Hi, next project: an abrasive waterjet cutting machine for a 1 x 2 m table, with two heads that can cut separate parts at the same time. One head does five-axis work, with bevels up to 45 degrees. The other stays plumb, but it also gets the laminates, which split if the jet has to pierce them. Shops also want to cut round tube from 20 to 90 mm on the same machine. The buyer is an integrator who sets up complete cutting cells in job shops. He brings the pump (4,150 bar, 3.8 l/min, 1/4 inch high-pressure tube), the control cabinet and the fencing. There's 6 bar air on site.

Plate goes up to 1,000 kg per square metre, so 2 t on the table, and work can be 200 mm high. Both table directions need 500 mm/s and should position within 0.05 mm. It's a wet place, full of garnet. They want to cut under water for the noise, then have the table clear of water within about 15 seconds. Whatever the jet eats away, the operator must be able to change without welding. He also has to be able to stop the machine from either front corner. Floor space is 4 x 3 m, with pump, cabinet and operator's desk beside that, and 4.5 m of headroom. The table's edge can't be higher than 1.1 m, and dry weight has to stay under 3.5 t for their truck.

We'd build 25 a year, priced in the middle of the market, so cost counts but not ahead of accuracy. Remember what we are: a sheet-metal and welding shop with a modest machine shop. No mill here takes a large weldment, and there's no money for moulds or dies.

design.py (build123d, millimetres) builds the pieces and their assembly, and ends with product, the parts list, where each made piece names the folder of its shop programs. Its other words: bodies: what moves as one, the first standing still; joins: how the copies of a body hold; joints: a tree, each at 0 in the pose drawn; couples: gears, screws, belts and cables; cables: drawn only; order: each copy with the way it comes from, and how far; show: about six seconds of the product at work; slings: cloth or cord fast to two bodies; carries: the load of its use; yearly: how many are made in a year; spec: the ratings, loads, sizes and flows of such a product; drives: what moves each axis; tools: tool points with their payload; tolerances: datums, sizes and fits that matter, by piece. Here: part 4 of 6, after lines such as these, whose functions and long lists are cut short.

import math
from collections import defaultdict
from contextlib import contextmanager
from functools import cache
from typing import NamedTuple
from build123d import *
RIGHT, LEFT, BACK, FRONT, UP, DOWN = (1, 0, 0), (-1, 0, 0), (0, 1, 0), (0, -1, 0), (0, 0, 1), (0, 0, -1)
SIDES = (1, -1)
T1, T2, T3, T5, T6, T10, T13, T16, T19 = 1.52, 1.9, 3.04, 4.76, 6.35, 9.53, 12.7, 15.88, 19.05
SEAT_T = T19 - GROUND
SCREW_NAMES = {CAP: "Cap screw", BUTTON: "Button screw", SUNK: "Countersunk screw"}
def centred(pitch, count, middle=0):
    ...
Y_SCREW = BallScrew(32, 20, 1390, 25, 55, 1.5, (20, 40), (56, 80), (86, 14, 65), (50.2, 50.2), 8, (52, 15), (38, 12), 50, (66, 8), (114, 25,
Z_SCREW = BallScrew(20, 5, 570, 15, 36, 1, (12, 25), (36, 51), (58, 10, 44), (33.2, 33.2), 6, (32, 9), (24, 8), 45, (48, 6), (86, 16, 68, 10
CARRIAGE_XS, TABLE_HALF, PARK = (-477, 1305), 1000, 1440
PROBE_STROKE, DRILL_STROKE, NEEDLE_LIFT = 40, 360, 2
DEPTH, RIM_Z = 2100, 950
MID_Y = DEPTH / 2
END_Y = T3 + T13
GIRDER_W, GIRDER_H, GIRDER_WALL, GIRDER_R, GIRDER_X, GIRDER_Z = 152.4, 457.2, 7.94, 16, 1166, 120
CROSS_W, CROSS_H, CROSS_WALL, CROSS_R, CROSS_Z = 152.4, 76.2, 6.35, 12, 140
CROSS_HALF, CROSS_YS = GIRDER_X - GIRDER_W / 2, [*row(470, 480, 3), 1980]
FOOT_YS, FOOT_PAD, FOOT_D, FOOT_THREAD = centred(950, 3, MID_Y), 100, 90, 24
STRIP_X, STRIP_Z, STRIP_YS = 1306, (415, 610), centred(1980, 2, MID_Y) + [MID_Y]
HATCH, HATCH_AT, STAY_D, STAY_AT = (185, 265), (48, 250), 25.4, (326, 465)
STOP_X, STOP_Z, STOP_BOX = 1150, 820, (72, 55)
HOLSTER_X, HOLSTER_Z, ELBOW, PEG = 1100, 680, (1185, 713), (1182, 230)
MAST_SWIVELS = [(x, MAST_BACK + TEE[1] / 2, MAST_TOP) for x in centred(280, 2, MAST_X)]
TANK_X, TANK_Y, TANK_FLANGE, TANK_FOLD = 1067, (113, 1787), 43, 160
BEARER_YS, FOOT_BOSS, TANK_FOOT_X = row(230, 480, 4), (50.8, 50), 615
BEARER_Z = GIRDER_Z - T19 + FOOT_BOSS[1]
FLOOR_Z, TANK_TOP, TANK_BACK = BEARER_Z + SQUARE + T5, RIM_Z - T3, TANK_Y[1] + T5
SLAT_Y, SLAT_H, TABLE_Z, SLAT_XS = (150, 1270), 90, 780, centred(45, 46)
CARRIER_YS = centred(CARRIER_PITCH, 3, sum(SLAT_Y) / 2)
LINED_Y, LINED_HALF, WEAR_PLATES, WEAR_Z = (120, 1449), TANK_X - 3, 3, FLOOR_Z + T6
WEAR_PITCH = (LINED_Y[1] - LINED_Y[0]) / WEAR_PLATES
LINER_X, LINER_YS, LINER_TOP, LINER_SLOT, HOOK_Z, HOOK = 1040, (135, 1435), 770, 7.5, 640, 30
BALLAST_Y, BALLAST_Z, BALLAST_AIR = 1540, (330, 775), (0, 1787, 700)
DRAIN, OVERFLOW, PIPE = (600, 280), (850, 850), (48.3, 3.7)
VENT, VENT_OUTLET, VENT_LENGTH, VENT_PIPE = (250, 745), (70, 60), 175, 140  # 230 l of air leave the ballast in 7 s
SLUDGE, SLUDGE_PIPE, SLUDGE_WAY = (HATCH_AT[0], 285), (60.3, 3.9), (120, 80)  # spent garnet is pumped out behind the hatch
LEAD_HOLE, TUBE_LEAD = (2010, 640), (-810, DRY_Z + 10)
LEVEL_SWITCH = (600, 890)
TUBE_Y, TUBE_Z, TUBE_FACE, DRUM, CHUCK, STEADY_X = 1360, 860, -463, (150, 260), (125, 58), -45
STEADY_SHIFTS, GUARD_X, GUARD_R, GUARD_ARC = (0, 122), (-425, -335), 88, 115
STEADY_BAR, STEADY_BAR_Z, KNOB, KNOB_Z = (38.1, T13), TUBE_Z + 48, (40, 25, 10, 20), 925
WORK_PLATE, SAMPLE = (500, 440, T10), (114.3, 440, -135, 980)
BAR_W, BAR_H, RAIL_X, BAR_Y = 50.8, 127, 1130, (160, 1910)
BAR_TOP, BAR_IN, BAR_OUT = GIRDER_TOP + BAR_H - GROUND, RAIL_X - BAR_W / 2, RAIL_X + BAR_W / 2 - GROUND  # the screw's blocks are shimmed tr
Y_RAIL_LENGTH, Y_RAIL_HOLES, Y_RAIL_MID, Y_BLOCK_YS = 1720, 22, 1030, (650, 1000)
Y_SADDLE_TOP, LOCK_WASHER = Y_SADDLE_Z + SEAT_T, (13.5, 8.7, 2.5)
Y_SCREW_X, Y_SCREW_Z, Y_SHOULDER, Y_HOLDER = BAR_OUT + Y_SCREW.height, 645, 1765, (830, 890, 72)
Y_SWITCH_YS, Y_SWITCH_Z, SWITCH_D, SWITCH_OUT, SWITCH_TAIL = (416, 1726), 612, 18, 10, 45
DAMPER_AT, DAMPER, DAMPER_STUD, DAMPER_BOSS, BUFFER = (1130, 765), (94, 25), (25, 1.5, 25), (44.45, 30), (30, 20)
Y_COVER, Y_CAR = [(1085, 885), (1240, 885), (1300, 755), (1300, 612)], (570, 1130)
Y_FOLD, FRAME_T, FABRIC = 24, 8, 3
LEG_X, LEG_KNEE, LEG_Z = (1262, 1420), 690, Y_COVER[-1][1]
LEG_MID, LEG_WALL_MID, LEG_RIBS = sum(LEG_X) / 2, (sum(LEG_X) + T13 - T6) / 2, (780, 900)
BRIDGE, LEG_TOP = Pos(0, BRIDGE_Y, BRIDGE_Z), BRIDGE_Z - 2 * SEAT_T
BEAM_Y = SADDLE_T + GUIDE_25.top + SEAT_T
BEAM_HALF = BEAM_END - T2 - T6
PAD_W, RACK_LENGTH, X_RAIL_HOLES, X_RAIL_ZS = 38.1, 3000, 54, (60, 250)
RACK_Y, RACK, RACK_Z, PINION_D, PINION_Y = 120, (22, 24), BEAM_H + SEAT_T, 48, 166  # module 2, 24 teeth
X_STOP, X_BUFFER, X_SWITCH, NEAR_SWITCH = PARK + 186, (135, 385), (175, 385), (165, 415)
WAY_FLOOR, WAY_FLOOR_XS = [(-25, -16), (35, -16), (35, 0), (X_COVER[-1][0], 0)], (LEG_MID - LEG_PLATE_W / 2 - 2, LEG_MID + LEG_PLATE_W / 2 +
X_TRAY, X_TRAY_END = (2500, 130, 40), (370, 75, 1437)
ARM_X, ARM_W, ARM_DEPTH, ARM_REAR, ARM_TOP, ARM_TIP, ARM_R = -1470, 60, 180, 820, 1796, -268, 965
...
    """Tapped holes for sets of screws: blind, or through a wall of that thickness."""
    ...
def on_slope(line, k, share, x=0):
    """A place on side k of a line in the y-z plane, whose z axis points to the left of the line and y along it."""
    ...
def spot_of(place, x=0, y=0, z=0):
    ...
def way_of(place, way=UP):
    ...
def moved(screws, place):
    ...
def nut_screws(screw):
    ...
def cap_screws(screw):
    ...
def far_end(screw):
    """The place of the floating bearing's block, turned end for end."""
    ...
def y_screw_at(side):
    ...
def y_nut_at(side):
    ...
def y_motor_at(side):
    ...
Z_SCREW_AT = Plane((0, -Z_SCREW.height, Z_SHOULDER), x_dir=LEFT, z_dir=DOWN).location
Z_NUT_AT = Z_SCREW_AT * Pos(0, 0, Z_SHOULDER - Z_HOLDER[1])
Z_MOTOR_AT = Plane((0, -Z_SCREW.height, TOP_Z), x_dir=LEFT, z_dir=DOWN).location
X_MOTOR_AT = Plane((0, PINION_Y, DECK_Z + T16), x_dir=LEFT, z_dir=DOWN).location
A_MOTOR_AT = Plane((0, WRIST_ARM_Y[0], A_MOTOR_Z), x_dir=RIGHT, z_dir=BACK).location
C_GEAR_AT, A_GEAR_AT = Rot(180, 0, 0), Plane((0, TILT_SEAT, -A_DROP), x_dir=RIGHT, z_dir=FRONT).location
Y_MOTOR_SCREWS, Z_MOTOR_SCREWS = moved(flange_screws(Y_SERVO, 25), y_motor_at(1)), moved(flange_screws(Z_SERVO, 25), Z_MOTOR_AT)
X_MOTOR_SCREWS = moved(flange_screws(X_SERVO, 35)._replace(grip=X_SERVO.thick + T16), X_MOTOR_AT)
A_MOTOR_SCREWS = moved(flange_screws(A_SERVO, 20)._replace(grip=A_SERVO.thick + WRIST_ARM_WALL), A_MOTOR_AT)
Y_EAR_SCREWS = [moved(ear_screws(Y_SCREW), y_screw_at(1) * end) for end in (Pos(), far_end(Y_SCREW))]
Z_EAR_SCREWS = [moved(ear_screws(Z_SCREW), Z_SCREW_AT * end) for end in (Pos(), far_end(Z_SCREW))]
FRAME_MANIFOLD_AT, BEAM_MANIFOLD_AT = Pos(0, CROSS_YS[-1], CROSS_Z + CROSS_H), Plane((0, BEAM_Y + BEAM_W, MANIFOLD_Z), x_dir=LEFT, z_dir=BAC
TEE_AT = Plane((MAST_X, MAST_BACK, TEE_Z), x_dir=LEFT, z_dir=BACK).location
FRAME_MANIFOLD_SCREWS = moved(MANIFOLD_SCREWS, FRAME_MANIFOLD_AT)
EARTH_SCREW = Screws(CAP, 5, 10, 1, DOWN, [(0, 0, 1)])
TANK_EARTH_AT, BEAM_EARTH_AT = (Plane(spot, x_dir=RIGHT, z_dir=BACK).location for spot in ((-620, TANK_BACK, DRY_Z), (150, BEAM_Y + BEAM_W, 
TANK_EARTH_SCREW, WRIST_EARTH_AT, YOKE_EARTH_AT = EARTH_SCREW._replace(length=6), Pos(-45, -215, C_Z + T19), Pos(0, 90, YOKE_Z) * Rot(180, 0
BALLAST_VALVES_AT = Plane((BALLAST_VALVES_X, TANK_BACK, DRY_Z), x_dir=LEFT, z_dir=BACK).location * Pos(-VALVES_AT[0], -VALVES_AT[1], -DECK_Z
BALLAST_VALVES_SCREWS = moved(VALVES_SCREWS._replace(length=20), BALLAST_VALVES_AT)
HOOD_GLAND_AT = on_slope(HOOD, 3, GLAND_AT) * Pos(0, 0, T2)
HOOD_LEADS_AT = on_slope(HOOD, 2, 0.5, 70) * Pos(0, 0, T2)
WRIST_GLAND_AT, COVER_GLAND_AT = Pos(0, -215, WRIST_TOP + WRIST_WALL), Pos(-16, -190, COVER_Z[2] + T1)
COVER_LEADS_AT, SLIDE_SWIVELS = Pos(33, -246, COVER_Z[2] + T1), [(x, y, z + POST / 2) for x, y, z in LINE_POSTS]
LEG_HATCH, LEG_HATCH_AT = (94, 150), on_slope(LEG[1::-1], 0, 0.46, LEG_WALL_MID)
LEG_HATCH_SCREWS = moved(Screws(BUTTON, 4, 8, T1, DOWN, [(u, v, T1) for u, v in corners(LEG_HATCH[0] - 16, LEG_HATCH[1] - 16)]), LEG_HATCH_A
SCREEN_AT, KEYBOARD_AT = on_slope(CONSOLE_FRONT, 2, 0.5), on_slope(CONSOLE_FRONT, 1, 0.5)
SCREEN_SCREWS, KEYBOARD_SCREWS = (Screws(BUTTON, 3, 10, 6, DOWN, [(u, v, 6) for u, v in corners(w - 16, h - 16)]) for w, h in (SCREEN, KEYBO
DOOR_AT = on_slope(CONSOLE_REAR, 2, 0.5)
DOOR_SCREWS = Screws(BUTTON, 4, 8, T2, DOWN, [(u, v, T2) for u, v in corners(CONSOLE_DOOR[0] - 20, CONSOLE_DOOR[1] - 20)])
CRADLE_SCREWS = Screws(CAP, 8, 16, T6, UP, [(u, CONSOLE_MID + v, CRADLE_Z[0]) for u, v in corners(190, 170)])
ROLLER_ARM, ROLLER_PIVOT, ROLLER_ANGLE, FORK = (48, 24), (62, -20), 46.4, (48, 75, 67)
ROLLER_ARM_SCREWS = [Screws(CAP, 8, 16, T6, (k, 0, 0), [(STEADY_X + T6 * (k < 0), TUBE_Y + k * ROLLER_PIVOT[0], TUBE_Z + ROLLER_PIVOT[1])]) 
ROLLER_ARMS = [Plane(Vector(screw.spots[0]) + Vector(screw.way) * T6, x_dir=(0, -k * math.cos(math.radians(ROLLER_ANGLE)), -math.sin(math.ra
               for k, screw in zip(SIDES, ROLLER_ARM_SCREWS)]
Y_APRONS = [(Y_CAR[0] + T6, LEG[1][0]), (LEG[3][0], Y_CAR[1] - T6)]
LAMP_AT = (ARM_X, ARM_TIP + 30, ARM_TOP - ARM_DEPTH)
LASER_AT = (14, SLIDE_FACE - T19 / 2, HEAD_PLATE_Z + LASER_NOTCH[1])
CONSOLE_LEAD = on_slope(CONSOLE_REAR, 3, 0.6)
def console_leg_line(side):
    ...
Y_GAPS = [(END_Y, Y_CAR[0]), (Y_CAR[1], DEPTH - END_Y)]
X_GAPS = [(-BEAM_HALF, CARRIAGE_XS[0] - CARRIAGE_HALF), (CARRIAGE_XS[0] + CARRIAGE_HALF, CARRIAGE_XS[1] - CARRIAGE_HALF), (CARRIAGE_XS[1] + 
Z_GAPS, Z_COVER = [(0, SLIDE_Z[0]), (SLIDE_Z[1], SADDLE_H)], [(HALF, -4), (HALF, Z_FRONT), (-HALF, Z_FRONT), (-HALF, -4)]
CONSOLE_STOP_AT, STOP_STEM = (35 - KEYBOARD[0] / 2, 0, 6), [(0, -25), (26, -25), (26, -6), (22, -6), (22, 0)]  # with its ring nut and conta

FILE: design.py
def make_sample_tube():
    d, length, _, _ = SAMPLE
    with BuildPart() as tube:
        turned([(d - 12, -length / 2), (d, -length / 2), (d, length / 2), (d - 12, length / 2)], BACK)
        split(bisect_by=Plane((0, 45 - length / 2, 0), z_dir=(0, 1, -0.7)))
    return tube.part


def make_valve_body():
    z = SHELF_Z[1]
    with BuildPart() as body:
        block(about(40), about(40), (z, z + 50))
        rod(18, 14, RIGHT, (20, 0, z + 34))  # gland nut of the 1/4 inch inlet, 60 degree cone
        turned([(0, 0), (14, 0), (14, 18), (2, 18), (2, 26), (6, 28), (6, 38), (20, 38), (20, 50), (0, 50)], UP, (0, 0, z), mode=Mode.SUBTRACT)
        bore(2.1, 34, RIGHT, (0, 0, z + 34))
    return body.part


def make_valve_actuator():
    with BuildPart() as actuator:
        turned([(3.05, -11), (20, -11), (20, 0), (34, 0), (34, 16), (64, 16), (70, 20), (70, 70), (62, 76), (14, 76), (14, 88), (0, 88), (0, 46), (56, 46), (56, 28), (3.05, 28)], UP, (0, 0, SHELF_Z[1] + 50))
    return actuator.part


def make_valve_needle():  # with its piston; a spring holds it on its seat
    with BuildPart() as needle:
        turned([(0, 25), (3, 26.5), (3, 80), (55.9, 80), (55.9, 90), (0, 90)], UP, (0, 0, SHELF_Z[1]))
    return needle.part


def make_nozzle_tube():
    z = SHELF_Z[1]
    with BuildPart() as tube:
        turned([(3.2, z + 18), (14, z + 18), (14, z), (NOZZLE_TUBE, z), (NOZZLE_TUBE, -112), (14, -112), (14, -126), (3.2, -126)])
    return tube.part


def make_orifice():
    with BuildPart() as orifice:
        turned([(ORIFICE, -126), (9.5, -126), (9.5, -131), (1.5, -131), (1.5, -127), (ORIFICE, -127)])
    return orifice.part


def make_mixing_body():
    top = FOCUS[1] - TIP
    with BuildPart() as body:
        turned([(14, -112), (22, -112), (22, -124), (32, -146), (32, -152), (26, -158), (14, -158), (14, -174), (FOCUS[0], -174), (FOCUS[0], top), (5, top), (5, -131), (9.5, -131), (9.5, -126), (14, -126)])
        rod(10, 20, RIGHT, (6, 0, -140))  # abrasive inlet
        bore(4, 26, RIGHT, (0, 0, -140))
    return body.part


def make_nozzle_nut():  # with its collet
    with BuildPart() as nut:
        turned([(14, -161), (19, -161), (19, -180), (16, -183), (FOCUS[0], -183), (FOCUS[0], -174), (14, -174)])
    return nut.part


def make_focusing_tube():
    d, length, jet = FOCUS
    with BuildPart() as tube:
        turned([(jet, 0), (3, 0), (d, 9), (d, length), (4.5, length), (jet, length - 6)], UP, (0, 0, -TIP))
    return tube.part


def make_probe_body():
    with BuildPart() as body:
        block(about(PROBE_BLOCK[0]), about(PROBE_BLOCK[0], PROBE_Y), (PROBE_BOX_Z - PROBE_BLOCK[1], PROBE_BOX_Z))
        rod(24, 110, UP, (0, PROBE_Y, PROBE_BOX_Z))
        block(about(12.1), about(12.1, PROBE_Y), (PROBE_BOX_Z - PROBE_BLOCK[1], PROBE_BOX_Z + 50), Mode.SUBTRACT)
        clearance(PROBE_SCREWS)
    return body.part


def make_probe_rod():
    with BuildPart() as ram:
        block(about(12), about(12, PROBE_Y), (PROBE_END, PROBE_BOX_Z + 45))
        rod(30, 24, UP, (0, PROBE_Y, PROBE_END))
        tapped(RING_SCREWS, through=9)
    return ram.part


HOPPER_X = -WRIST_HALF - T10 - POST / 2


def make_hopper_base():
    top = POST_Z[1]
    with BuildPart() as base:
        block(about(40, HOPPER_X), (HOPPER_Y, POST_Y - POST / 2), (top - 70, top))
        block(about(70, HOPPER_X), about(70, HOPPER_Y), (top - 70, top))
        turned([(0, 0), (94, 0), (94, 10), (0, 10)], UP, (HOPPER_X, HOPPER_Y, top))
        rod(14, 20, DOWN, (HOPPER_X, HOPPER_Y, top - 70))
        tapped(HOPPER_SCREWS, through=13)
    return base.part


def make_hopper_lid():
    with BuildPart() as lid:
        turned([(0, 0), (94, 0), (94, 38), (60, 48), (16, 48), (16, 60), (0, 60)])
    return lid.part


def make_doser():
    (w, d, h), back = DOSER, TOOL_FACE
    with BuildPart() as doser:
        block(about(w, DOSER_X), (back - d, back), (DOSER_Z, DOSER_Z + h))
        fillet(doser.edges().filter_by(Axis.Z).group_by(Axis.Y)[0], 5)
        block((DOSER_X - w / 2 - 28, DOSER_X), (back - 6, back), (DOSER_Z, DOSER_Z + 80))
        with BuildSketch(at_y(back - d)):
            with Locations((DOSER_X, DOSER_Z + 245)):
                SlotOverall(190, 14, rotation=90)  # sight slot
        extrude(amount=4, dir=BACK, mode=Mode.SUBTRACT)
        rod(80, 12, RIGHT, (DOSER_X + w / 2, back - d / 2, DOSER_Z + 70))  # metering wheel
        rod(30, 8, FRONT, (DOSER_X, back - d, DOSER_Z + 95))
        rod(28, 55, UP, (DOSER_X, back - d + 25, DOSER_Z + h))
        rod(22, 85, UP, (DOSER_X, back - 30, DOSER_Z + h))
        rod(12, 16, FRONT, (DOSER_X, back - d, DOSER_Z + 25))
        clearance(DOSER_SCREWS)
    return doser.part


def make_drill_body():
    low, high = DRILL_Z
    with BuildPart() as body:
        turned([(36.1, low), (DRILL_D, low), (DRILL_D, high - 25), (DRILL_D + 3, high - 25), (DRILL_D + 3, high), (0, high), (0, low + DRILL_STROKE + 100), (36.1, low + DRILL_STROKE + 100)], UP, (DRILL_X, DRILL_Y, 0))
        for z in DRILL_EARS:
            block((DRILL_X - 50, DRILL_X + 20), (DRILL_FACE - 6, DRILL_FACE), about(50, z))
        clearance(DRILL_SCREWS)
    return body.part


def make_drill_quill():
    low = DRILL_Z[0]
    with BuildPart() as quill:
        turned([(15.1, low - 70), (36, low - 70), (36, low + DRILL_STROKE + 95), (0, low + DRILL_STROKE + 95), (0, low), (15.1, low)], UP, (DRILL_X, DRILL_Y, 0))
    return quill.part


def make_drill_spindle():  # with its chuck and a 6 mm drill
    with BuildPart() as spindle:
        turned([(0, -190), (6, -188), (6, -135), (14, -135), (30, -115), (30, -72), (15, -72), (15, -0.1), (0, -0.1)], UP, (DRILL_X, DRILL_Y, DRILL_Z[0]))
    return spindle.part


def make_panel_unit(size, screws, keys=None):
    w, h = size
    with BuildPart() as unit:
        with BuildSketch():
            RectangleRounded(w, h, 5)
        extrude(amount=6)
        block(about(w - 42), about(h - 42), (-30, 0))
        if keys:
            with Locations((0, 0, 6)):
                with GridLocations(24, 24, *keys):
                    Box(19, 19, 5)
            turned([*STOP_STEM, (0, 0)], UP, CONSOLE_STOP_AT, mode=Mode.SUBTRACT)
        else:
            block(about(305), about(229), (5, 6), Mode.SUBTRACT)
        clearance(screws)
    return unit.part


MAGNET = (40, 5)


def make_handwheel():
    with BuildPart() as pendant:
        with BuildSketch():
            RectangleRounded(80, 190, 22)
        extrude(amount=40)
        rod(58, 18, UP, (0, -40, 40))
        rod(20, 14, UP, (-19, 45, 40), (19, 45, 40))
        bore(MAGNET[0], MAGNET[1], UP, (0, 0, 0))
    return pendant.part


# Assembly: each copy gets its place, its body and its step in the order
# Screws of what moves or shakes are set with medium threadlocker, and threads through the tank's walls with sealant
# Stop buttons, gun triggers, castors, steady rollers and knobs, chuck jaws, swivels, dampers, felt pinions and the tank's valves move as sold, and are listed with what carries them
PLACES, BODIES, JOINS, SLINGS, ORDERS = defaultdict(list), defaultdict(list), [], [], [[]]
HOME, CONSOLE = Location(), Pos(CONSOLE_X, CONSOLE_Y, 0)
CARRIAGES = [BRIDGE * Pos(x, 0, 0) for x in CARRIAGE_XS]
WRIST = CARRIAGES[0] * Pos(0, C_Y, C_Z)
HEAD_PLACES = [WRIST * Pos(0, 0, -A_DROP), CARRIAGES[1] * Pos(0, FLAT_Y, FLAT_Z)]


def copy_of(piece, body, place):
    PLACES[piece].append(place)
    BODIES[body].append(name := f"{piece}-{len(PLACES[piece])}")
    return name


def put(names, way, travel):
    ORDERS[-1].append({"put": list(names), "from": [round(v, 4) for v in way], "travel": travel} if ORDERS[-1] else {"put": list(names)})


def fit(piece, body, way, travel, *places):
    """Copies of a piece, brought in from way in one step."""
    put(names := [copy_of(piece, body, place) for place in places], way, travel)
    return names if len(names) > 1 else names[0]


def fit_by(piece, body, place, *moves):
    """A copy that comes in by several straight moves, listed from its place outward."""
    ORDERS[-1].append({"put": [name := copy_of(piece, body, place)], "path": [list(move) for move in moves]})
    return name


def fit_unit(way, travel, *parts):
    """The parts of one bought unit, each given as (piece, body, place)."""
    put(names := [copy_of(*part) for part in parts], way, travel)
    return names


def screw_on(body, place, *sets, beyond=2):
    for screws in (moved(screws, place) for screws in sets):
        out = tuple(-v for v in screws.way)
        fit(f"{SCREW_NAMES[screws.kind]} M{screws.d}x{screws.length}", body, out, screws.length + beyond, *[facing(spot, out) for spot in screws.spots])


def pin_on(body, place, dowels, piece, copy=None):
    """Dowels, driven into a copy of piece: the last one, if none is named."""
    dowels, seated = moved(dowels, place), f"{piece}-{copy or len(PLACES[piece])}"
    pins = [copy_of(f"Dowel pin {dowels.d}x{dowels.length}", body, facing(spot, dowels.way)) for spot in dowels.spots]
    put(pins, [-v for v in dowels.way], dowels.length + 2)
    join("press", seated, *pins)


def join(kind, piece, *others):
    JOINS.extend([piece, other, kind] for other in others)


@contextmanager
def aside(name, way, travel):
    """What is fitted inside is built on the bench and brought in as one."""
    ORDERS.append([])
    yield
    steps = ORDERS.pop()
    ORDERS[-1].append({"group": name, "steps": steps})
    put(["@" + name], way, travel)


def fit_grommet(size, body, place, wall):
    join("press", fit(f"{('Small', 'Middle', 'Large')[size]} grommet", body, way_of(place), 12, place), wall)


def fit_earth(body, place, screw):
    fit("Earth lug", body, way_of(place), 20, place * Pos(screw.spots[0]) * Pos(0, 0, -screw.grip))
    screw_on(body, place, screw)


def fit_bellows(piece, body, place, way, travel, *ends):
    """Bellows with their two end frames, each given as (body, place)."""
    fabric, *frames = fit_unit(way, travel, (piece, body, place), *[(piece[-9:] + " frame", *end) for end in ends])
    join("glue", fabric, *frames)
    SLINGS.append([fabric, *[end[0] for end in ends]])


def handed(side, x=None, y=None):
    """The place on the left of a piece of the right side that is symmetric about the given plane."""
    if side > 0:
        return HOME
    return Pos(-2 * x, 0, 0) if x is not None else Pos(0, 2 * y, 0) * Rot(0, 0, 180)


def upright(spot, way):
    """A place whose z axis points along the level way, with y up."""
    return Plane(spot, x_dir=Vector(UP).cross(Vector(way)), z_dir=way).location


def outward(side):
    return side, 0, 0


def damper_seats(side):
    return [facing((side * DAMPER_AT[0], y, DAMPER_AT[1]), inward) for y, inward in ((END_Y, BACK), (DEPTH - END_Y, FRONT))]


HAND = {1: "Right", -1: "Left"}


def fit_frame():
    """The welded base frame, on its feet. All seams are MAG fillet welds."""
    girders = {1: fit("Side girder", "frame", UP, 0, HOME)}
    members = fit("Cross member", "frame", LEFT, 100, *[Pos(0, y, CROSS_Z + CROSS_H / 2) for y in CROSS_YS[:-1]])
    members.append(fit("Rear cross member", "frame", LEFT, 100, Pos(0, CROSS_YS[-1], CROSS_Z + CROSS_H / 2)))
    girders[-1] = fit("Side girder", "frame", LEFT, 100, handed(-1, y=MID_Y))
    outrigger, mast = fit("Outrigger", "frame", BACK, 30, HOME), fit("Mast", "frame", BACK, 30, HOME)
    join("weld", outrigger, members[-1], mast)
    join("weld", mast, fit("Mast head", "frame", UP, 30, HOME))
    for side in SIDES:
        front = handed(side, y=T3 + T13 / 2)
        join("weld", girders[side], *members,
             *fit("Foot pad", "frame", DOWN, 30, *[Pos(side * GIRDER_X, y, GIRDER_Z - T19) for y in FOOT_YS]),
             *fit("Strip bracket", "frame", outward(side), 80, *[Pos(0, y - MID_Y, 0) * handed(side, y=MID_Y) for y in STRIP_YS]),
             fit(f"{HAND[side]} rail bar", "frame", UP, 150, HOME))
        plates = fit("Front end plate", "frame", FRONT, 50, front), fit("Rear end plate", "frame", BACK, 50, Pos(0, DEPTH - END_Y - T3, 0) * front)
        for plate, place in zip(plates, damper_seats(side)):
            join("weld", plate, girders[side], fit("Damper boss", "frame", way_of(place), 40, place))
    fit("Levelling foot", "frame", DOWN, 70, *[Pos(side * GIRDER_X, y, 0) for side in SIDES for y in FOOT_YS])


def fit_screw_drive(axis, screw, place, nut_place, holder_place, fixed, turning, moving):
    """A ball screw with its nut, holder, bearings, blocks and coupling."""
    ahead, behind, pair = way_of(place), way_of(place, DOWN), 2 * screw.bearing[1]
    shaft, nut = fit_unit(UP, 0, (f"{axis} ball screw", turning, place), (f"{axis} ball nut", moving, nut_place))
    fit(f"{axis} nut holder", moving, ahead, screw.length, holder_place)
    screw_on(moving, nut_place, nut_screws(screw))
    for kind, end, rows, way in (("fixed", place, 2, behind), ("floating", place * far_end(screw), 1, ahead)):
        fit(f"{axis} bearing block", fixed, way, 150, end)
        at = end * Pos(0, 0, -rows * screw.bearing[1])
        _, inner = fit_unit(way, 120, (f"{axis} {kind} bearing outer ring", fixed, at), (f"{axis} {kind} bearing inner ring", turning, at))
        join("press", inner, shaft)
    fit(f"{axis} lock nut", turning, behind, 80, place * Pos(0, 0, -pair) * Rot(180, 0, 0))
    fit(f"{axis} bearing cap", fixed, behind, 80, place)
    screw_on(fixed, place, cap_screws(screw))
    join("clamp", coupling := fit(f"{axis} coupling", turning, behind, 40, place * Pos(0, 0, -screw.coupling[2]) * Rot(180, 0, 0)), shaft)
    return shaft, nut, coupling


def fit_servo(axis, place, fixed, turning, travel):
    return fit_unit(way_of(place, DOWN), travel, (f"{axis} motor", fixed, place), (f"{axis} motor shaft", turning, place), (f"{axis} motor encoder", fixed, place))[:2]


def fit_leg(side):
    """A leg of the bridge with its saddle, welded, on its two blocks."""
    out, wall = outward(side), handed(side, x=LEG_WALL_MID)
    with aside(f"{HAND[side]} leg", UP, 350):
        inner = fit("Leg inner plate", "bridge", UP, 0, handed(side, x=LEG_X[0] + T13 / 2))
        saddle = fit(f"{HAND[side]} Y saddle", "bridge", outward(-side), 50, HOME)
        for rib in fit("Leg rib", "bridge", outward(-side), 200, *[Pos(0, y, 0) * handed(side, y=T10 / 2) for y in LEG_RIBS]):
            join("weld", rib, inner, saddle)
        walls = [fit(f"{HAND[side]} leg {end}", "bridge", out, 160, HOME) for end in ("front", "rear")]
        outer = fit(f"{HAND[side]} leg outer plate", "bridge", out, 150, HOME)
        top = fit("Leg top", "bridge", UP, 50, handed(side, x=LEG_MID))
        join("weld", inner, saddle, *walls, top)
        join("weld", outer, *walls, top)
        for piece, ys, shift, way, end in (("Front apron", Y_APRONS[0], 0, FRONT, walls[0]), ("Rear apron", Y_APRONS[1], Y_CAR[1] - Y_CAR[0] - T6, BACK, walls[1])):
            apron = fit(piece, "bridge", way, 150, handed(side, y=sum(ys) / 2))
            flange = fit("Y flange", "bridge", way, 50, Pos(0, shift, 0) * handed(side, y=Y_CAR[0] + T6 / 2))
            join("weld", flange, saddle, apron)
            join("weld", apron, end)
    fit("Lock washer", "bridge", UP, 10, *[Pos(x, y, Y_SADDLE_TOP) for x, y, _ in Y_BLOCK_SCREWS.on(side).spots])
    screw_on("bridge", HOME, Y_BLOCK_SCREWS.on(side), Y_HOLDER_SCREWS.on(side))
    fit("Leg cover", "bridge", out, 20, handed(side, x=LEG_X[1] + T1 / 2))
    fit("Leg hatch", "bridge", way_of(LEG_HATCH_AT), 20, wall * LEG_HATCH_AT)
    screw_on("bridge", HOME, LEG_COVER_SCREWS.on(side), LEG_HATCH_SCREWS.on(side))

def fit_y_axis(side):
    out, turning = outward(side), f"y screw {HAND[side].lower()}"
    rail = Pos(side * RAIL_X, 0, BAR_TOP) * Rot(0, 0, 90)
    pin_on("frame", HOME, Y_RAIL_PINS.on(side), f"{HAND[side]} rail bar")
    fit("Y rail", "frame", UP, 60, rail * Pos(Y_RAIL_MID, 0, 0))
    screw_on("frame", HOME, Y_RAIL_SCREWS.on(side))
    for y in Y_BLOCK_YS[::-1]:
        fit_by("Y guide block", "bridge", rail * Pos(y, 0, 0), (0, 112 - y, 0), (0, 0, 250))
    fit("Limit switch", "frame", out, 50, *[facing((side * BAR_OUT, y, Y_SWITCH_Z), out) for y in Y_SWITCH_YS])
    with aside(f"{HAND[side]} Y drive", out, 200):
        shaft, nut, coupling = fit_screw_drive("Y", Y_SCREW, y_screw_at(side), y_nut_at(side), handed(side, x=Y_SCREW_X), "frame", turning, "bridge")
        with aside(f"{HAND[side]} Y motor", BACK, 60):
            fit("Y motor plate", "frame", UP, 0, handed(side, y=BAR_Y[1] + T19 / 2))
            motor = fit_servo("Y", y_motor_at(side), "frame", turning, 70)
            screw_on("frame", HOME, Y_MOTOR_SCREWS.on(side))
        join("clamp", coupling, motor[1])
    pin_on("frame", HOME, Y_PLATE_DOWELS.on(side), f"{HAND[side]} rail bar")
    screw_on("frame", HOME, *[screws.on(side) for screws in (*Y_EAR_SCREWS, Y_PLATE_SCREWS)])
    for place in damper_seats(side):
        fit("Y damper", "frame", way_of(place), 30, place * Pos(0, 0, DAMPER_BOSS[1]))
    fit_leg(side)
    return shaft, nut, motor


def fit_tank():
    """The stainless tank on its bearers, TIG welded all round, with what stands in it."""
    with aside("tank", UP, 1000):
        floor = fit("Tank floor", "frame", UP, 0, HOME)
        front, rear = fit("Tank front", "frame", FRONT, 50, HOME), fit("Tank rear", "frame", BACK, 50, HOME)
        walls = [fit(f"{HAND[side]} tank side", "frame", outward(side), 50, HOME) for side in SIDES]
        join("weld", floor, front, rear)
        for wall in walls:
            join("weld", wall, floor, front, rear)
        join("weld", fit("Ballast chamber", "frame", UP, 700, HOME), rear, *walls)
        join("weld", fit("Tube axis bed", "frame", UP, 300, HOME), *walls)
        for stay in fit("Panel stay", "frame", FRONT, 30, *[handed(side, x=STAY_AT[0]) for side in SIDES]):
            join("weld", stay, front)
        join("weld", front, fit("Sludge valve", "frame", FRONT, 30, upright((SLUDGE[0], TANK_Y[0] - T5, SLUDGE[1]), FRONT)))
        *fittings, vent = [fit(piece, "frame", BACK, 30, upright((x, TANK_BACK, z), BACK)) for piece, (x, z) in (("Overflow pipe", OVERFLOW), ("Drain valve", DRAIN), ("Vent valve", VENT))]
        join("weld", rear, *fittings, vent)
        join("weld", vent, fit("Vent pipe", "frame", UP, 30, Pos(VENT[0], TANK_BACK + VENT_OUTLET[0], VENT[1] + VENT_OUTLET[1])))
        for y, sheet in zip(BEARER_YS, (front, floor, floor, rear)):
            bearer = fit("Tank bearer", "frame", DOWN, 30, Pos(0, y, 0))
            join("weld", bearer, sheet, *fit("Foot boss", "frame", DOWN, 30, *[Pos(side * TANK_FOOT_X, y, BEARER_Z - FOOT_BOSS[1]) for side in SIDES]))
        fit("Levelling foot", "frame", DOWN, 70, *[Pos(side * TANK_FOOT_X, y, 0) for side in SIDES for y in BEARER_YS])
    fit_grommet(0, "frame", facing((TUBE_LEAD[0], TANK_BACK, TUBE_LEAD[1]), BACK), rear)
    for side, wall in zip(SIDES, walls):
        fit_grommet(2, "frame", facing((side * TANK_X, *LEAD_HOLE), outward(-side)), wall)
    fit("Hose elbow", "frame", BACK, 15, upright((BALLAST_AIR[0], TANK_BACK, BALLAST_AIR[2]), BACK))
    fit("Valve island", "frame", BACK, 30, BALLAST_VALVES_AT)
    screw_on("frame", HOME, BALLAST_VALVES_SCREWS)
    fit_earth("frame", TANK_EARTH_AT, TANK_EARTH_SCREW)
    plates = fit("Wear plate", "frame", UP, 800, *[Pos(0, y, FLOOR_Z) for y in centred(WEAR_PITCH, WEAR_PLATES, sum(LINED_Y) / 2)])
    for plate in plates:
        join("rests", plate, floor)
    for liner in fit("Side liner", "frame", UP, 800, *[Pos(side * LINER_X, 0, 0) for side in SIDES]):
        join("rests", liner, *plates)
    liners, carriers = (fit(piece, "frame", UP, 800, *[Pos(0, y, 0) for y in ys]) for piece, ys in (("End liner", LINER_YS), ("Slat carrier", CARRIER_YS)))
    for standing, plate in zip(liners + carriers, plates[::2] + plates):
        join("rests", standing, plate)
    slats = fit("Slat", "frame", UP, 300, *[Pos(x, sum(SLAT_Y) / 2, TABLE_Z) for x in SLAT_XS])
    for slat in slats:
        join("rests", slat, *carriers)
    fit("Level switch", "frame", RIGHT, 15, upright((-TANK_X, *LEVEL_SWITCH), RIGHT))
    fit("Drum bracket", "frame", UP, 200, HOME)
    screw_on("frame", HOME, BED_SCREWS[0])
    for steady in (Pos(shift, 0, 0) for shift in STEADY_SHIFTS):
        with aside(f"steady {len(PLACES['Steady bracket']) + 1}", UP, 200):
            fit("Steady bracket", "frame", UP, 0, steady)
            for place, screw in zip(ROLLER_ARMS, ROLLER_ARM_SCREWS):
                fit("Roller arm", "frame", screw.way, 15, steady * place)
                screw_on("frame", steady, screw)
                fit("Steady roller", "frame", screw.way, 15, steady * place * Pos(ROLLER_ARM[0], 0, T13))
            fit("Steady bar", "frame", LEFT, 20, steady)
            screw_on("frame", steady, STEADY_BAR_SCREWS)
            fit("Star knob", "frame", UP, 50, steady * Pos(STEADY_X - STEADY_BAR[0] / 2, TUBE_Y, KNOB_Z))
        screw_on("frame", steady, BED_SCREWS[1])
    drum = fit_unit(LEFT, 40, ("Tube axis drum", "frame", HOME), ("Tube axis spindle", "tube spindle", HOME))
    screw_on("frame", HOME, DRUM_SCREWS, beyond=25)
    fit("Chuck plate", "tube spindle", RIGHT, 30, HOME)
    screw_on("tube spindle", HOME, CHUCK_PLATE_SCREWS, beyond=25)
    fit("Chuck", "tube spindle", RIGHT, 30, HOME)
    screw_on("tube spindle", HOME, CHUCK_SCREWS, beyond=45)
    fit("Chuck guard", "frame", UP, 200, HOME)
    screw_on("frame", HOME, GUARD_SCREWS)
    return drum, slats


def fit_covers():
    for side in SIDES:
        for piece, (start, end), bodies in zip(("Front Y bellows", "Rear Y bellows"), Y_GAPS, (("frame", "bridge"), ("bridge", "frame"))):
            frames = [Pos(0, y, 0) * handed(side, y=0) for y in (start + FRAME_T / 2, end - FRAME_T / 2)]
            fit_bellows(piece, "frame", handed(side, y=(start + end) / 2), outward(side), 250, *zip(bodies, frames))
        screw_on("frame", HOME, *[screws.on(side) for screws in Y_END_SCREWS])
        screw_on("bridge", HOME, *[screws.on(side) for screws in Y_FLANGE_SCREWS])
        fit("Rim cover", "frame", UP, 80, handed(side, y=MID_Y))
        screw_on("frame", HOME, RIM_SCREWS.on(side))
        fit("Side skirt", "frame", outward(side), 80, handed(side, y=MID_Y))
        fit("Side strip", "frame", outward(side), 30, handed(side, y=MID_Y))
        screw_on("frame", HOME, SKIRT_SCREWS.on(side), STRIP_SCREWS.on(side))
    fit("Y chain tray", "frame", LEFT, 30, HOME)
    screw_on("frame", HOME, TRAY_SCREWS, LAP_SCREWS, LAP_SCREWS._replace(spots=LAP_SCREWS.spots[:1]).other_side())
    fit("Front panel", "frame", FRONT, 130, HOME)
    fit("Front hatch", "frame", FRONT, 20, HOME)
    screw_on("frame", HOME, *FRONT_PANEL_SCREWS.both(), FRONT_RIM_SCREWS, STAY_SCREWS, HATCH_SCREWS)
    fit("Connector box", "frame", UP, 800, HOME)
    fit("Hose manifold", "frame", UP, 800, FRAME_MANIFOLD_AT)
    fit("Pressure tee", "frame", BACK, 30, TEE_AT)
    screw_on("frame", HOME, BOX_SCREWS, FRAME_MANIFOLD_SCREWS, moved(TEE_SCREWS, TEE_AT))
    fit("Pressure swivel", "frame", UP, 40, *[Pos(spot) for spot in MAST_SWIVELS])
    fit_earth("frame", HOME, FRAME_EARTH_SCREW)
    for side in SIDES:
        fit_unit(FRONT, 20, ("Stop station", "frame", handed(side, x=STOP_X)), ("Stop button", "frame", handed(side, x=STOP_X)))
        holster = fit("Gun holster", "frame", FRONT, 20, handed(side, x=HOLSTER_X))
        screw_on("frame", HOME, STOP_SCREWS.on(side), HOLSTER_SCREWS.on(side))
        fit("Hose elbow", "frame", FRONT, 15, upright((side * ELBOW[0], T3, ELBOW[1]), FRONT))
        fit("Hose elbow", "frame", BACK, 15, upright((side * ELBOW[0], DEPTH - T3, ELBOW[1]), BACK))  # inlet of rinse water or air
        fit("Rubber buffer", "frame", FRONT, 15, facing((side * PEG[0], T3, PEG[1]), FRONT))
        join("rests", fit_by("Gun", "frame", Pos(side * HOLSTER_X, T3 - 40, HOLSTER_Z + 30), (0, 0, 46), (0, -60, 0)), holster)


def fit_beam():
    with aside("beam", UP, 100):
        beam = fit("Beam", "bridge", UP, 0, BRIDGE)
        join("weld", beam, *fit("Rail pad", "bridge", FRONT, 30, *[BRIDGE * Pos(0, 0, z - X_RAIL_ZS[0]) for z in X_RAIL_ZS]), fit("Rack pad", "bridge", UP, 30, BRIDGE))
        for side in SIDES:
            join("weld", beam, fit(f"{HAND[side]} beam foot", "bridge", DOWN, 30, BRIDGE),
                 fit("X stop plate", "bridge", UP, 120, BRIDGE * handed(side, x=X_STOP + T13 / 2)),
                 fit("Beam cap", "bridge", outward(side), 30, BRIDGE * handed(side, x=BEAM_HALF + T6 / 2)))
        fit("Middle way floor", "bridge", DOWN, 30, BRIDGE)
        fit("End way floor", "bridge", DOWN, 30, *[BRIDGE * handed(side, x=sum(WAY_FLOOR_XS[1:]) / 2) for side in SIDES])
        screw_on("bridge", BRIDGE, WAY_FLOOR_SCREWS[0], *WAY_FLOOR_SCREWS[1].both())
    for leg, side in enumerate(SIDES, 1):
        pin_on("bridge", BRIDGE, BEAM_DOWELS.on(side), "Leg top", leg)
    screw_on("bridge", BRIDGE, *BEAM_SCREWS.both())
    for pad, (z, screws, pins) in enumerate(zip(X_RAIL_ZS, X_RAIL_SCREWS, X_RAIL_PINS), 1):
        place = BRIDGE * upright((0, BEAM_Y - SEAT_T, z), FRONT)
        pin_on("bridge", BRIDGE, pins, "Rail pad", pad)
        fit("X rail", "bridge", FRONT, 60, place)
        screw_on("bridge", BRIDGE, screws)
        for n, middle in enumerate(CARRIAGE_XS, 1):
            for x in about(2 * X_BLOCK_X, middle):
                fit_by("X guide block", f"carriage {n}", place * Pos(x, 0, 0), (1700 - x, 0, 0), (0, -100, 0))
    pin_on("bridge", BRIDGE, RACK_PINS, "Rack pad")
    rack = fit("X rack", "bridge", UP, 100, BRIDGE)
    fit("X chain tray", "bridge", BACK, 150, BRIDGE)
    fit("X tray end", "bridge", BACK, 100, *[BRIDGE * handed(side, x=X_TRAY_END[2]) for side in SIDES])
    screw_on("bridge", BRIDGE, RACK_SCREWS, X_TRAY_SCREWS, *TRAY_END_SCREWS.both())
    fit_earth("bridge", BRIDGE * BEAM_EARTH_AT, EARTH_SCREW)
    fit("Bridge terminal box", "bridge", UP, 300, BRIDGE)
    screw_on("bridge", BRIDGE, BRIDGE_BOX_SCREWS)
    fit("Hose manifold", "bridge", BACK, 140, BRIDGE * BEAM_MANIFOLD_AT)
    screw_on("bridge", BRIDGE * BEAM_MANIFOLD_AT, MANIFOLD_SCREWS)
    for side in SIDES:
        fit("Rubber buffer", "bridge", outward(-side), 15, BRIDGE * facing((side * X_STOP, *X_BUFFER), outward(-side)))
        fit("Limit switch", "bridge", outward(-side), 50, BRIDGE * facing((side * X_STOP, *X_SWITCH), outward(-side)))
    return rack


def fit_lamp_arm():
    with aside("lamp arm", UP, 50):
        first = fit("Arm side", "bridge", UP, 0, BRIDGE * Pos(ARM_X - ARM_W / 2, 0, 0))
        strips = [fit(piece, "bridge", RIGHT, 70, BRIDGE) for piece in ("Arm back", "Arm belly")]
        join("weld", strips[1], fit("Weld nut", "bridge", RIGHT, 70, BRIDGE * Pos(LAMP_AT) * Pos(0, 0, T3)))
        bars = fit("Tip bar", "bridge", RIGHT, 70, BRIDGE, BRIDGE * Pos(0, 0, -TIP_BAR_PITCH))
        second = fit("Arm side", "bridge", RIGHT, 30, BRIDGE * Pos(ARM_X + ARM_W / 2 - T3, 0, 0))
        for side in (first, second):
            join("weld", side, *strips, *bars)
        join("weld", fit("Arm base", "bridge", DOWN, 30, BRIDGE), first, second, *strips)
    fit("Work lamp", "bridge", DOWN, 15, BRIDGE * facing(LAMP_AT, DOWN))
    fit("Arm tip", "bridge", FRONT, 30, BRIDGE)
    screw_on("bridge", BRIDGE, ARM_SCREWS, ARM_TIP_SCREWS)


def fit_gland(body, place, wall):
    fit("Conduit gland", body, way_of(place), 15, place)
    fit("Gland nut", body, way_of(place, DOWN), 15, place * Pos(0, 0, -wall))


def fit_stop(kind, n, way):
    """A buffer on its post, on a carriage."""
    screws, body, at = STOP_POST_SCREWS[kind], f"carriage {n}", CARRIAGES[n - 1]
    place = at * facing(screws.spots[0], screws.way) * Pos(0, 0, screws.grip)
    with aside(f"{kind} stop {n}", way, 80):
        fit(f"{kind.title()} stop post", body, UP, 0, place)
        fit("Rubber buffer", body, screws.way, 15, place * Pos(0, 0, STOP_POSTS[kind]))
    screw_on(body, at, screws)


def fit_carriage(n):
    at, car, slide = CARRIAGES[n - 1], f"carriage {n}", f"slide {n}"
    with aside(f"saddle {n}", FRONT, 50):
        fit("Saddle", car, UP, 0, at)
        fit("Sole plate", car, DOWN, 20, at)
        screw_on(car, at, SOLE_SCREWS)
    screw_on(car, at, X_BLOCK_SCREWS)
    with aside(f"X drive {n}", UP, 450):
        fit("Motor deck", car, UP, 0, at)
        x_motor = fit_servo("X", at * X_MOTOR_AT, car, f"x pinion {n}", 70)
        fit("X nut plate", car, DOWN, 60, at)
        screw_on(car, at, X_MOTOR_SCREWS)
        join("clamp", pinion := fit("X pinion", f"x pinion {n}", DOWN, 50, at * Pos(0, PINION_Y, RACK_Z + 1)), x_motor[1])
        fit("Felt pinion", car, DOWN, 15, at * facing((FELT_X, PINION_Y, DECK_Z), DOWN))
    pin_on(car, at, DECK_DOWELS, "Motor deck")
    fit("Valve island", car, UP, 60, at)
    screw_on(car, at, DECK_SCREWS, VALVES_SCREWS)
    fit("Board standoff", car, UP, 10, *[at * Pos(x, y, DECK_Z + T16) for x, y, _ in BOARD_SCREWS.spots])
    fit("Carriage board", car, UP, 30, at * Pos(*BOARD_AT, DECK_Z + T16 + STANDOFF))
    fit("Carriage terminal box", car, BACK, 30, at)
    screw_on(car, at, BOARD_SCREWS, CARRIAGE_BOX_SCREWS)
    fit_earth(car, at, DECK_EARTH_SCREW)
    for side in SIDES:
        rail = at * Plane((side * Z_RAIL_X, 0, 0), x_dir=UP, z_dir=FRONT).location
        fit("Z rail", car, FRONT, 50, rail * Pos(Z_RAIL_MID, 0, 0))
        screw_on(car, at, Z_RAIL_SCREWS.on(side))
        fit("Z guide block", slide, UP, 340, *[rail * Pos(z, 0, 0) for z in Z_BLOCK_ZS])
    with aside(f"Z drive {n}", FRONT, 100):
        shaft, nut, coupling = fit_screw_drive("Z", Z_SCREW, at * Z_SCREW_AT, at * Z_NUT_AT, at, car, f"z screw {n}", slide)
    fit("Top plate", car, UP, 30, at)
    pin_on(car, at, TOP_DOWELS, "Saddle")
    screw_on(car, at, *Z_EAR_SCREWS, TOP_SCREWS)
    z_motor = fit_servo("Z", at * Z_MOTOR_AT, car, f"z screw {n}", 50)
    join("clamp", coupling, z_motor[1])
    for kind in (("lower", "long")[n - 1], "upper"):
        fit_stop(kind, n, FRONT)
    fit("Z slide", slide, FRONT, 80, at)
    screw_on(car, at, Z_MOTOR_SCREWS)
    screw_on(slide, at, Z_BLOCK_SCREWS, Z_HOLDER_SCREWS)
    fit("Right cheek", car, UP, 520, at)
    screw_on(car, at, CHEEK_SADDLE_SCREWS, CHEEK_DECK_SCREWS)
    fit("Tie bar", car, BACK, 150, *[at * Pos(0, y - TIES[0][0], z - TIES[0][1]) for y, z in TIES])
    if n == 1:
        fit_stop("carriage", n, RIGHT)
        fit("Limit switch", car, RIGHT, 50, at * facing((CARRIAGE_HALF, *NEAR_SWITCH), RIGHT))
        fit("Left cheek", car, LEFT, 50, at)
    else:
        with aside("cheek with target", LEFT, 50):
            fit("Left cheek", car, UP, 0, at)
            fit("Carriage stop post", car, LEFT, 20, at * facing((-CARRIAGE_HALF, *NEAR_SWITCH), LEFT))
            screw_on(car, at, TARGET_SCREW)
    screw_on(car, at, CHEEK_SADDLE_SCREWS.other_side(), CHEEK_DECK_SCREWS.other_side(), *CHEEK_TIE_SCREWS.both())
    for piece, (low, high), bodies in zip(("Lower Z bellows", "Upper Z bellows"), Z_GAPS, ((car, slide), (slide, car))):
        fit_bellows(piece, car, at, FRONT, 120, *zip(bodies, (at * Pos(0, 0, low), at * Pos(0, 0, high) * Rot(0, 180, 0))))
    for k, screws in enumerate(EAR_SCREWS):
        screw_on(slide if k in (1, 2) else car, at, *screws.both())
    for side in SIDES:
        fit("Slide side cover", slide, outward(side), 20, at * handed(side, x=HALF + T1 / 2))
    screw_on(slide, at, *SIDE_COVER_SCREWS.both())
    return dict(pinion=pinion, x_motor=x_motor, screw=shaft, nut=nut, z_motor=z_motor)


def close_beam():
    bodies = ("bridge", "carriage 1", "carriage 2", "bridge")
    for k, (piece, (start, end)) in enumerate(zip(("Left X bellows", "Middle X bellows", "Right X bellows"), X_GAPS)):
        fit_bellows(piece, "bridge" if k else "carriage 1", BRIDGE, UP, 520, *zip(bodies[k:], [BRIDGE * Pos(x, 0, 0) for x in (start + FRAME_T / 2, end - FRAME_T / 2)]))
    for side in SIDES:
        fit("Beam end cover", "bridge", outward(side), 20, BRIDGE * handed(side, x=BEAM_HALF + T6 + T2 / 2))
    screw_on("bridge", BRIDGE, *X_END_SCREWS.both())
    for n, at in enumerate(CARRIAGES, 1):
        screw_on(f"carriage {n}", at, *X_FRAME_SCREWS.both())
        with aside(f"hood {n}", (0, 0.8, 0.6), 200):
            fit_grommet(1, f"carriage {n}", at * HOOD_LEADS_AT, fit("Carriage hood", f"carriage {n}", UP, 0, at))
            fit_gland(f"carriage {n}", at * HOOD_GLAND_AT, T2)
        screw_on(f"carriage {n}", at, HOOD_SCREWS)


def fit_head(n, body):
    """The cutting head in its clamp, with the height probe in front of it."""
    at = HEAD_PLACES[n - 1]
    fit("Head bracket", body, FRONT, 80, at)
    pin_on(body, at, BRACKET_DOWELS, ("Tilt flange", "Head post")[n - 1])
    for side in SIDES:
        fit("Bracket gusset", body, outward(side), 20, at * handed(side, x=BRACKET_W / 2 + T3 / 2))
    screw_on(body, at, BRACKET_SCREWS, *GUSSET_SCREWS.both())
    with aside(f"cutting head {n}", FRONT, 80):
        _, actuator, needle = fit_unit(UP, 0, ("Valve body", body, at), ("Valve actuator", body, at), ("Valve needle", f"needle {n}", at))
        tube = fit("Nozzle tube", body, DOWN, 25, at)
        with aside(f"mixing head {n}", DOWN, 20):
            fit("Mixing body", body, UP, 0, at)
            fit("Orifice", body, UP, 25, at)
        focus = fit("Focusing tube", body, DOWN, 15, at)
        join("clamp", fit("Nozzle nut", body, DOWN, 85, at), focus)
        join("press", fit("Splash disc", body, DOWN, 60, at * Pos(0, 0, -183)), focus)
    clamp = fit("Head clamp", body, FRONT, 30, at)
    screw_on(body, at, CLAMP_SCREWS)
    join("clamp", tube, clamp)
    with aside(f"probe {n}", FRONT, 30):
        fit("Probe box", body, UP, 0, at)
        for piece, (_, x, y) in zip(("Probe box plug", "Cable gland", "Air union", "Air union"), (PROBE_CAP, PROBE_GLAND, *PROBE_UNIONS)):
            fit(piece, body, UP, 10, at * Pos(x, y, PROBE_TOP))
        probe = fit_unit(DOWN, 120, ("Probe cylinder", body, at), ("Probe rod", f"probe {n}", at))
        screw_on(body, at, PROBE_SCREWS)
        fit("Probe box back", body, BACK, 20, at)
        screw_on(body, at, BOX_BACK_SCREWS)
    screw_on(body, at, BOX_MOUNT_SCREWS)
    fit("Probe box lid", body, FRONT, 20, at)
    screw_on(body, at, BOX_LID_SCREWS)
    fit("Ring foot", f"probe {n}", DOWN, 40, at)
    screw_on(f"probe {n}", at, RING_SCREWS)
    return dict(valve=[actuator, needle], probe=probe)

def fit_wrist():
    at, slide = CARRIAGES[0], "slide 1"
    with aside("wrist bracket", FRONT, 50):
        fit("Wrist back plate", slide, UP, 0, at)
        fit("Wrist deck", slide, FRONT, 30, at)
        fit_earth(slide, at * WRIST_EARTH_AT, EARTH_SCREW)
        pin_on(slide, at, WRIST_DECK_DOWELS, "Wrist deck")
        fit("Wrist line post", slide, FRONT, 30, at)
        screw_on(slide, at, WRIST_DECK_SCREWS, LINE_POST_SCREWS[0])
        fit("Pressure swivel", slide, UP, 40, at * Pos(SLIDE_SWIVELS[0]))
    pin_on(slide, at, TOOL_DOWELS, "Z slide", 1)
    screw_on(slide, at, TOOL_SCREWS)
    fit("Slide terminal box", slide, FRONT, 50, at)
    screw_on(slide, at, SLIDE_BOX_SCREWS[0])
    place = WRIST * C_GEAR_AT
    c_gear = fit_unit(DOWN, 60, ("C reducer housing", slide, place), ("C reducer output", "wrist", place), ("C reducer input", "c rotor", place))
    screw_on(slide, WRIST, C_GEAR_SCREWS, beyond=25)
    hub = fit("C rotor hub", "c rotor", UP, 30, WRIST)
    screw_on("c rotor", WRIST, C_HUB_SCREWS)
    case = fit("C motor case", slide, UP, 70, WRIST)
    screw_on(slide, WRIST, C_CASE_SCREWS)
    c_motor = fit_unit(UP, 50, ("C stator", slide, WRIST * Pos(0, 0, STATOR_Z)), ("C rotor", "c rotor", WRIST * Pos(0, 0, STATOR_Z - 1)))
    encoder = fit_unit(UP, 30, ("C encoder head", slide, WRIST * Pos(0, 0, 73)), ("C encoder ring", "c rotor", WRIST * Pos(0, 0, 66)))
    join("glue", case, c_motor[0], encoder[0])  # retaining compound
    join("glue", hub, c_motor[1], encoder[1])
    cap = fit("C motor cap", slide, UP, 20, WRIST)
    screw_on(slide, WRIST, C_CAP_REAR_SCREWS)
    join("press", cap, fit("Motor grommet", slide, UP, 12, WRIST * Pos(0, C_LEAD, C_CASE_TOP + T5)))
    join("glue", cap, fit("Cable liner", slide, UP, 120, WRIST))
    fit("Swivel bracket", slide, UP, 100, WRIST)
    screw_on(slide, WRIST, SWIVEL_FOOT_SCREWS)
    fit("C swivel", slide, UP, 60, WRIST)
    screw_on(slide, WRIST, C_SWIVEL_SCREWS)
    fit("Turntable", "wrist", DOWN, 30, WRIST)
    screw_on("wrist", WRIST, TURNTABLE_SCREWS, beyond=40)
    fit("Coil tray", "wrist", DOWN, 30, WRIST)
    with aside("wrist arm", DOWN, 30):
        fit("Wrist arm", "wrist", UP, 0, WRIST)
        fit("Tilt housing", "wrist", FRONT, 20, WRIST)
        screw_on("wrist", WRIST, TILT_SCREWS)
        place = WRIST * A_GEAR_AT
        a_gear = fit_unit(FRONT, 50, ("A reducer housing", "wrist", place), ("A reducer output", "head", place), ("A reducer input", "a input", place))
        screw_on("wrist", WRIST, A_GEAR_SCREWS)
        stub = fit("Input stub", "a input", BACK, 50, WRIST)
        screw_on("a input", WRIST, STUB_SCREWS)
        a_motor = fit_servo("A", WRIST * A_MOTOR_AT, "wrist", "a rotor", 50)
        fit("Motor nut plate", "wrist", BACK, 45, WRIST)
        screw_on("wrist", WRIST, A_MOTOR_SCREWS)
        pulleys = [fit("Timing pulley", body, BACK, 40, WRIST * upright((0, PULLEY_Y, z), BACK)) for body, z in (("a rotor", A_MOTOR_Z), ("a input", -A_DROP))]
        join("clamp", pulleys[0], a_motor[1])
        join("clamp", pulleys[1], stub)
        belt = copy_of("Timing belt", "wrist", WRIST * Plane((0, PULLEY_Y + 13.85, (A_MOTOR_Z - A_DROP) / 2), x_dir=UP, z_dir=BACK).location)
        ORDERS[-1].append({"put": [belt], "in_place": "wound"})  # it is slipped over the pulleys with the motor slid inward
        fit("Belt gasket", "wrist", BACK, 20, WRIST)
        fit("Belt cover", "wrist", BACK, 20, WRIST)
        with aside("yoke", UP, 20):
            fit("Wrist yoke", "wrist", UP, 0, WRIST)
            fit("Tube gland", "wrist", DOWN, 15, WRIST * facing((*YOKE_LINE, YOKE_Z), DOWN))
            fit_earth("wrist", WRIST * YOKE_EARTH_AT, EARTH_SCREW)
        pin_on("wrist", WRIST, WRIST_ARM_DOWELS, "Wrist arm")
        screw_on("wrist", WRIST, BELT_COVER_SCREWS, WRIST_ARM_SCREWS)
    pin_on("wrist", WRIST, YOKE_DOWEL, "Turntable")
    screw_on("wrist", WRIST, YOKE_SCREWS)
    with aside("wrist cover", FRONT, 230):
        join("weld", fit("Wrist cover", "wrist", UP, 0, WRIST), fit("Wrist cover side", "wrist", LEFT, 20, WRIST))
    fit("Tube clamp", "wrist", LEFT, 20, WRIST)
    screw_on("wrist", WRIST, TUBE_CLAMP_SCREWS, *MOTOR_COVER_SCREWS.both())
    fit("Pressure union", "wrist", LEFT, 30, WRIST * Pos(*ARM_LINE, UNION_Z))
    fit("Tilt flange", "head", FRONT, 30, HEAD_PLACES[0])
    screw_on("head", HEAD_PLACES[0], TILT_FLANGE_SCREWS)
    with aside("wrist hood", UP, 220):
        fit("Wrist hood", slide, UP, 0, at)
        fit_gland(slide, at * WRIST_GLAND_AT, WRIST_WALL)
    screw_on(slide, at, *WRIST_HOOD_SCREWS)
    for side in SIDES:
        fit(f"{HAND[side]} wrist cheek", slide, outward(side), 30, at)
        screw_on(slide, at, *[screws.on(side) for screws in WRIST_CHEEK_SCREWS])
    fit("Hopper post", slide, LEFT, 30, at)
    screw_on(slide, at, POST_SCREWS)
    top = at * Pos(HOPPER_X, HOPPER_Y, POST_Z[1] + 10)
    fit_unit(FRONT, 30, ("Hopper base", slide, at), ("Hopper glass", slide, top), ("Hopper lid", slide, top * Pos(0, 0, 180)))
    screw_on(slide, at, HOPPER_SCREWS)
    return dict(c_gear=c_gear, c_motor=c_motor, a_gear=a_gear, a_motor=a_motor, pulleys=pulleys, belt=belt, **fit_head(1, "head"))


def fit_flat_head():
    at, slide = CARRIAGES[1], "slide 2"
    with aside("head plate", FRONT, 50):
        fit("Head plate", slide, UP, 0, at)
        fit("Head post", slide, FRONT, 30, at)
        fit("Line post", slide, FRONT, 30, at)
        fit("Drill post", slide, FRONT, 30, *[at * Pos(0, 0, z - DRILL_EARS[0]) for z in DRILL_EARS])
        screw_on(slide, at, HEAD_POST_SCREWS, LINE_POST_SCREWS[1], DRILL_POST_SCREWS)
    pin_on(slide, at, TOOL_DOWELS, "Z slide", 2)
    screw_on(slide, at, TOOL_SCREWS)
    fit("Cover bar", slide, FRONT, 200, *[at * Pos(0, 0, z - COVER_BAR_ZS[-1]) for z in COVER_BAR_ZS[:-1]])
    fit("Cover bar", slide, UP, 120, at)
    screw_on(slide, at, COVER_BAR_SCREWS, beyond=160)
    fit("Pressure swivel", slide, UP, 120, at * Pos(SLIDE_SWIVELS[1]))
    fit("Slide terminal box", slide, FRONT, 50, at * Pos(0, 0, SLIDE_BOX_ZS[1] - SLIDE_BOX_ZS[0]))
    screw_on(slide, at, SLIDE_BOX_SCREWS[1])
    fit("Pointing laser", slide, DOWN, 30, at * facing(LASER_AT, DOWN))
    head = fit_head(2, slide)
    with aside("head cover lid", UP, 200):
        fit_grommet(1, slide, at * COVER_LEADS_AT, fit("Head cover lid", slide, UP, 0, at))
        fit_gland(slide, at * COVER_GLAND_AT, T1)
    screw_on(slide, at, COVER_LID_SCREWS)
    fit("Abrasive doser", slide, RIGHT, 100, at)
    drill = fit_unit(FRONT, 80, ("Drill body", slide, at), ("Drill quill", "drill quill", at), ("Drill spindle", "drill spindle", at))
    screw_on(slide, at, DOSER_SCREWS, DRILL_SCREWS)
    fit_by("Head cover", slide, at, (0, 0, -90), (0, -280, 0))
    for side in SIDES:
        fit("Head cheek", slide, outward(side), 20, at * handed(side, x=COVER_HALF + T1 / 2))
    screw_on(slide, at, *COVER_SCREWS.both(), *HEAD_CHEEK_SCREWS.both())
    return dict(drill=drill, **head)


def fit_console():  # it stands clear of the bridge on its own braked castors, tied to the machine by its lead alone, and is listed with the frame
    with aside("console", LEFT, 300):
        base = fit("Console base", "frame", UP, 0, CONSOLE)
        cheeks = [fit("Console cheek", "frame", UP, 30, CONSOLE * Pos(CONSOLE_HALF, 0, 0))]
        walls = [fit(piece, "frame", LEFT, 500, CONSOLE) for piece in ("Console front", "Console rear")]
        cheeks.append(fit("Console cheek", "frame", LEFT, 50, CONSOLE * Pos(-CONSOLE_HALF - T3, 0, 0)))
        for cheek in cheeks:
            join("weld", cheek, base, *walls)
        fit_grommet(0, "frame", CONSOLE * CONSOLE_LEAD, walls[1])
        with aside("console foot", DOWN, 150):
            cradle = fit("Console cradle", "frame", UP, 0, CONSOLE)
            for turn in (0, 180):
                for side in SIDES:
                    place = CONSOLE * Pos(0, CONSOLE_MID, 0) * Rot(0, 0, turn)
                    leg = fit(f"{HAND[side]} console leg", "frame", way_of(place, FRONT), 30, place)
                    join("weld", leg, cradle, fit("Castor boss", "frame", DOWN, 30, place * Pos(console_leg_line(side)[-1]) * Rot(180, 0, 0)))
            fit("Castor", "frame", DOWN, 15, *[CONSOLE * Pos(x, y, CASTOR_H) * Rot(180, 0, 0) for x, y in CASTOR_AT])
        screw_on("frame", CONSOLE, CRADLE_SCREWS)
        fit("Console door", "frame", way_of(DOOR_AT), 20, CONSOLE * DOOR_AT)
        screw_on("frame", CONSOLE * DOOR_AT, DOOR_SCREWS)
        for pieces, place, screws in ((["Touch screen"], SCREEN_AT, SCREEN_SCREWS), (["Key panel", "Console stop button"], KEYBOARD_AT, KEYBOARD_SCREWS)):
            fit_unit(way_of(place), 60, *[(piece, "frame", CONSOLE * place) for piece in pieces])
            screw_on("frame", CONSOLE * place, screws)
        place = CONSOLE * on_slope(CONSOLE_FRONT, 0, 0.85)
        handwheel, magnet = fit_unit(way_of(place), 30, ("Handwheel", "frame", place), ("Handwheel magnet", "frame", place))
        join("glue", magnet, handwheel)
        join("magnet", magnet, walls[0])


def lay_work(slats):  # stock that lies on the table, no part of the machine
    for x, y in ((450, 930), (560, 470)):
        plate = fit_by("Work plate", "frame", Pos(x, y, TABLE_Z), (0, 0, 200), (0, -1300, 0))
        join("rests", plate, *[slat for slat, at in zip(slats, SLAT_XS) if 150 < abs(at - x) < 240])
    d, _, x, y = SAMPLE
    tube = fit_by("Sample tube", "frame", Pos(x, y, TABLE_Z + math.sqrt((d / 2) ** 2 - ((SLAT_XS[1] - SLAT_XS[0] - T3) / 2) ** 2)), (0, 0, 20), (0, -550, 0), (0, 0, 400))
    join("rests", tube, *[slat for slat, at in zip(slats, SLAT_XS) if abs(at - x) < 30])


fit_frame()
y_drives = {side: fit_y_axis(side) for side in SIDES}
tube_drive, table_slats = fit_tank()
fit_covers()
x_rack = fit_beam()
carriages = {n: fit_carriage(n) for n in (1, 2)}
close_beam()
heads = {1: fit_wrist(), 2: fit_flat_head()}
fit_lamp_arm()
fit_console()
lay_work(table_slats)


def run(body, place, radius, *points):
    """Points and directions along a line of straights and bends."""
    points = [Vector(spot_of(place, *p)) for p in points]
    ways = [(b - a).normalized() for a, b in zip(points, points[1:])]
    marks = [(points[0], ways[0])]
    for p, before, after in zip(points[1:], ways, ways[1:]):
        reach = radius * math.tan(math.radians(before.get_angle(after)) / 2)
        marks += [(p - before * reach, before), (p + after * reach, after)]
    marks.append((points[-1], ways[-1]))
    marks = [mark for k, mark in enumerate(marks) if k == 0 or (mark[0] - marks[k - 1][0]).length > 2]
    return [[body, [round(v, 1) for v in p], [round(v, 3) for v in way]] for p, way in marks]


def mark(body, place, spot, way):
    return [[body, [round(v, 1) for v in spot_of(place, *spot)], [round(v, 3) for v in Vector(way_of(place, way)).normalized()]]]


def coil(body, place, radius, pitch, quarters, hand=1):
    """Turns of a helix about the place's z axis, from its x axis, in quarter turns."""
    turns = [(q, hand * q * math.pi / 2) for q in quarters]
    return [m for q, a in turns for m in mark(body, place, (radius * math.cos(a), radius * math.sin(a), pitch * q / 4), (-hand * math.sin(a), hand * math.cos(a), pitch / (2 * math.pi * radius)))]


def cable(d, finish, *legs):
    return {"d": d, "finish": finish, "through": [m for leg in legs for m in leg]}
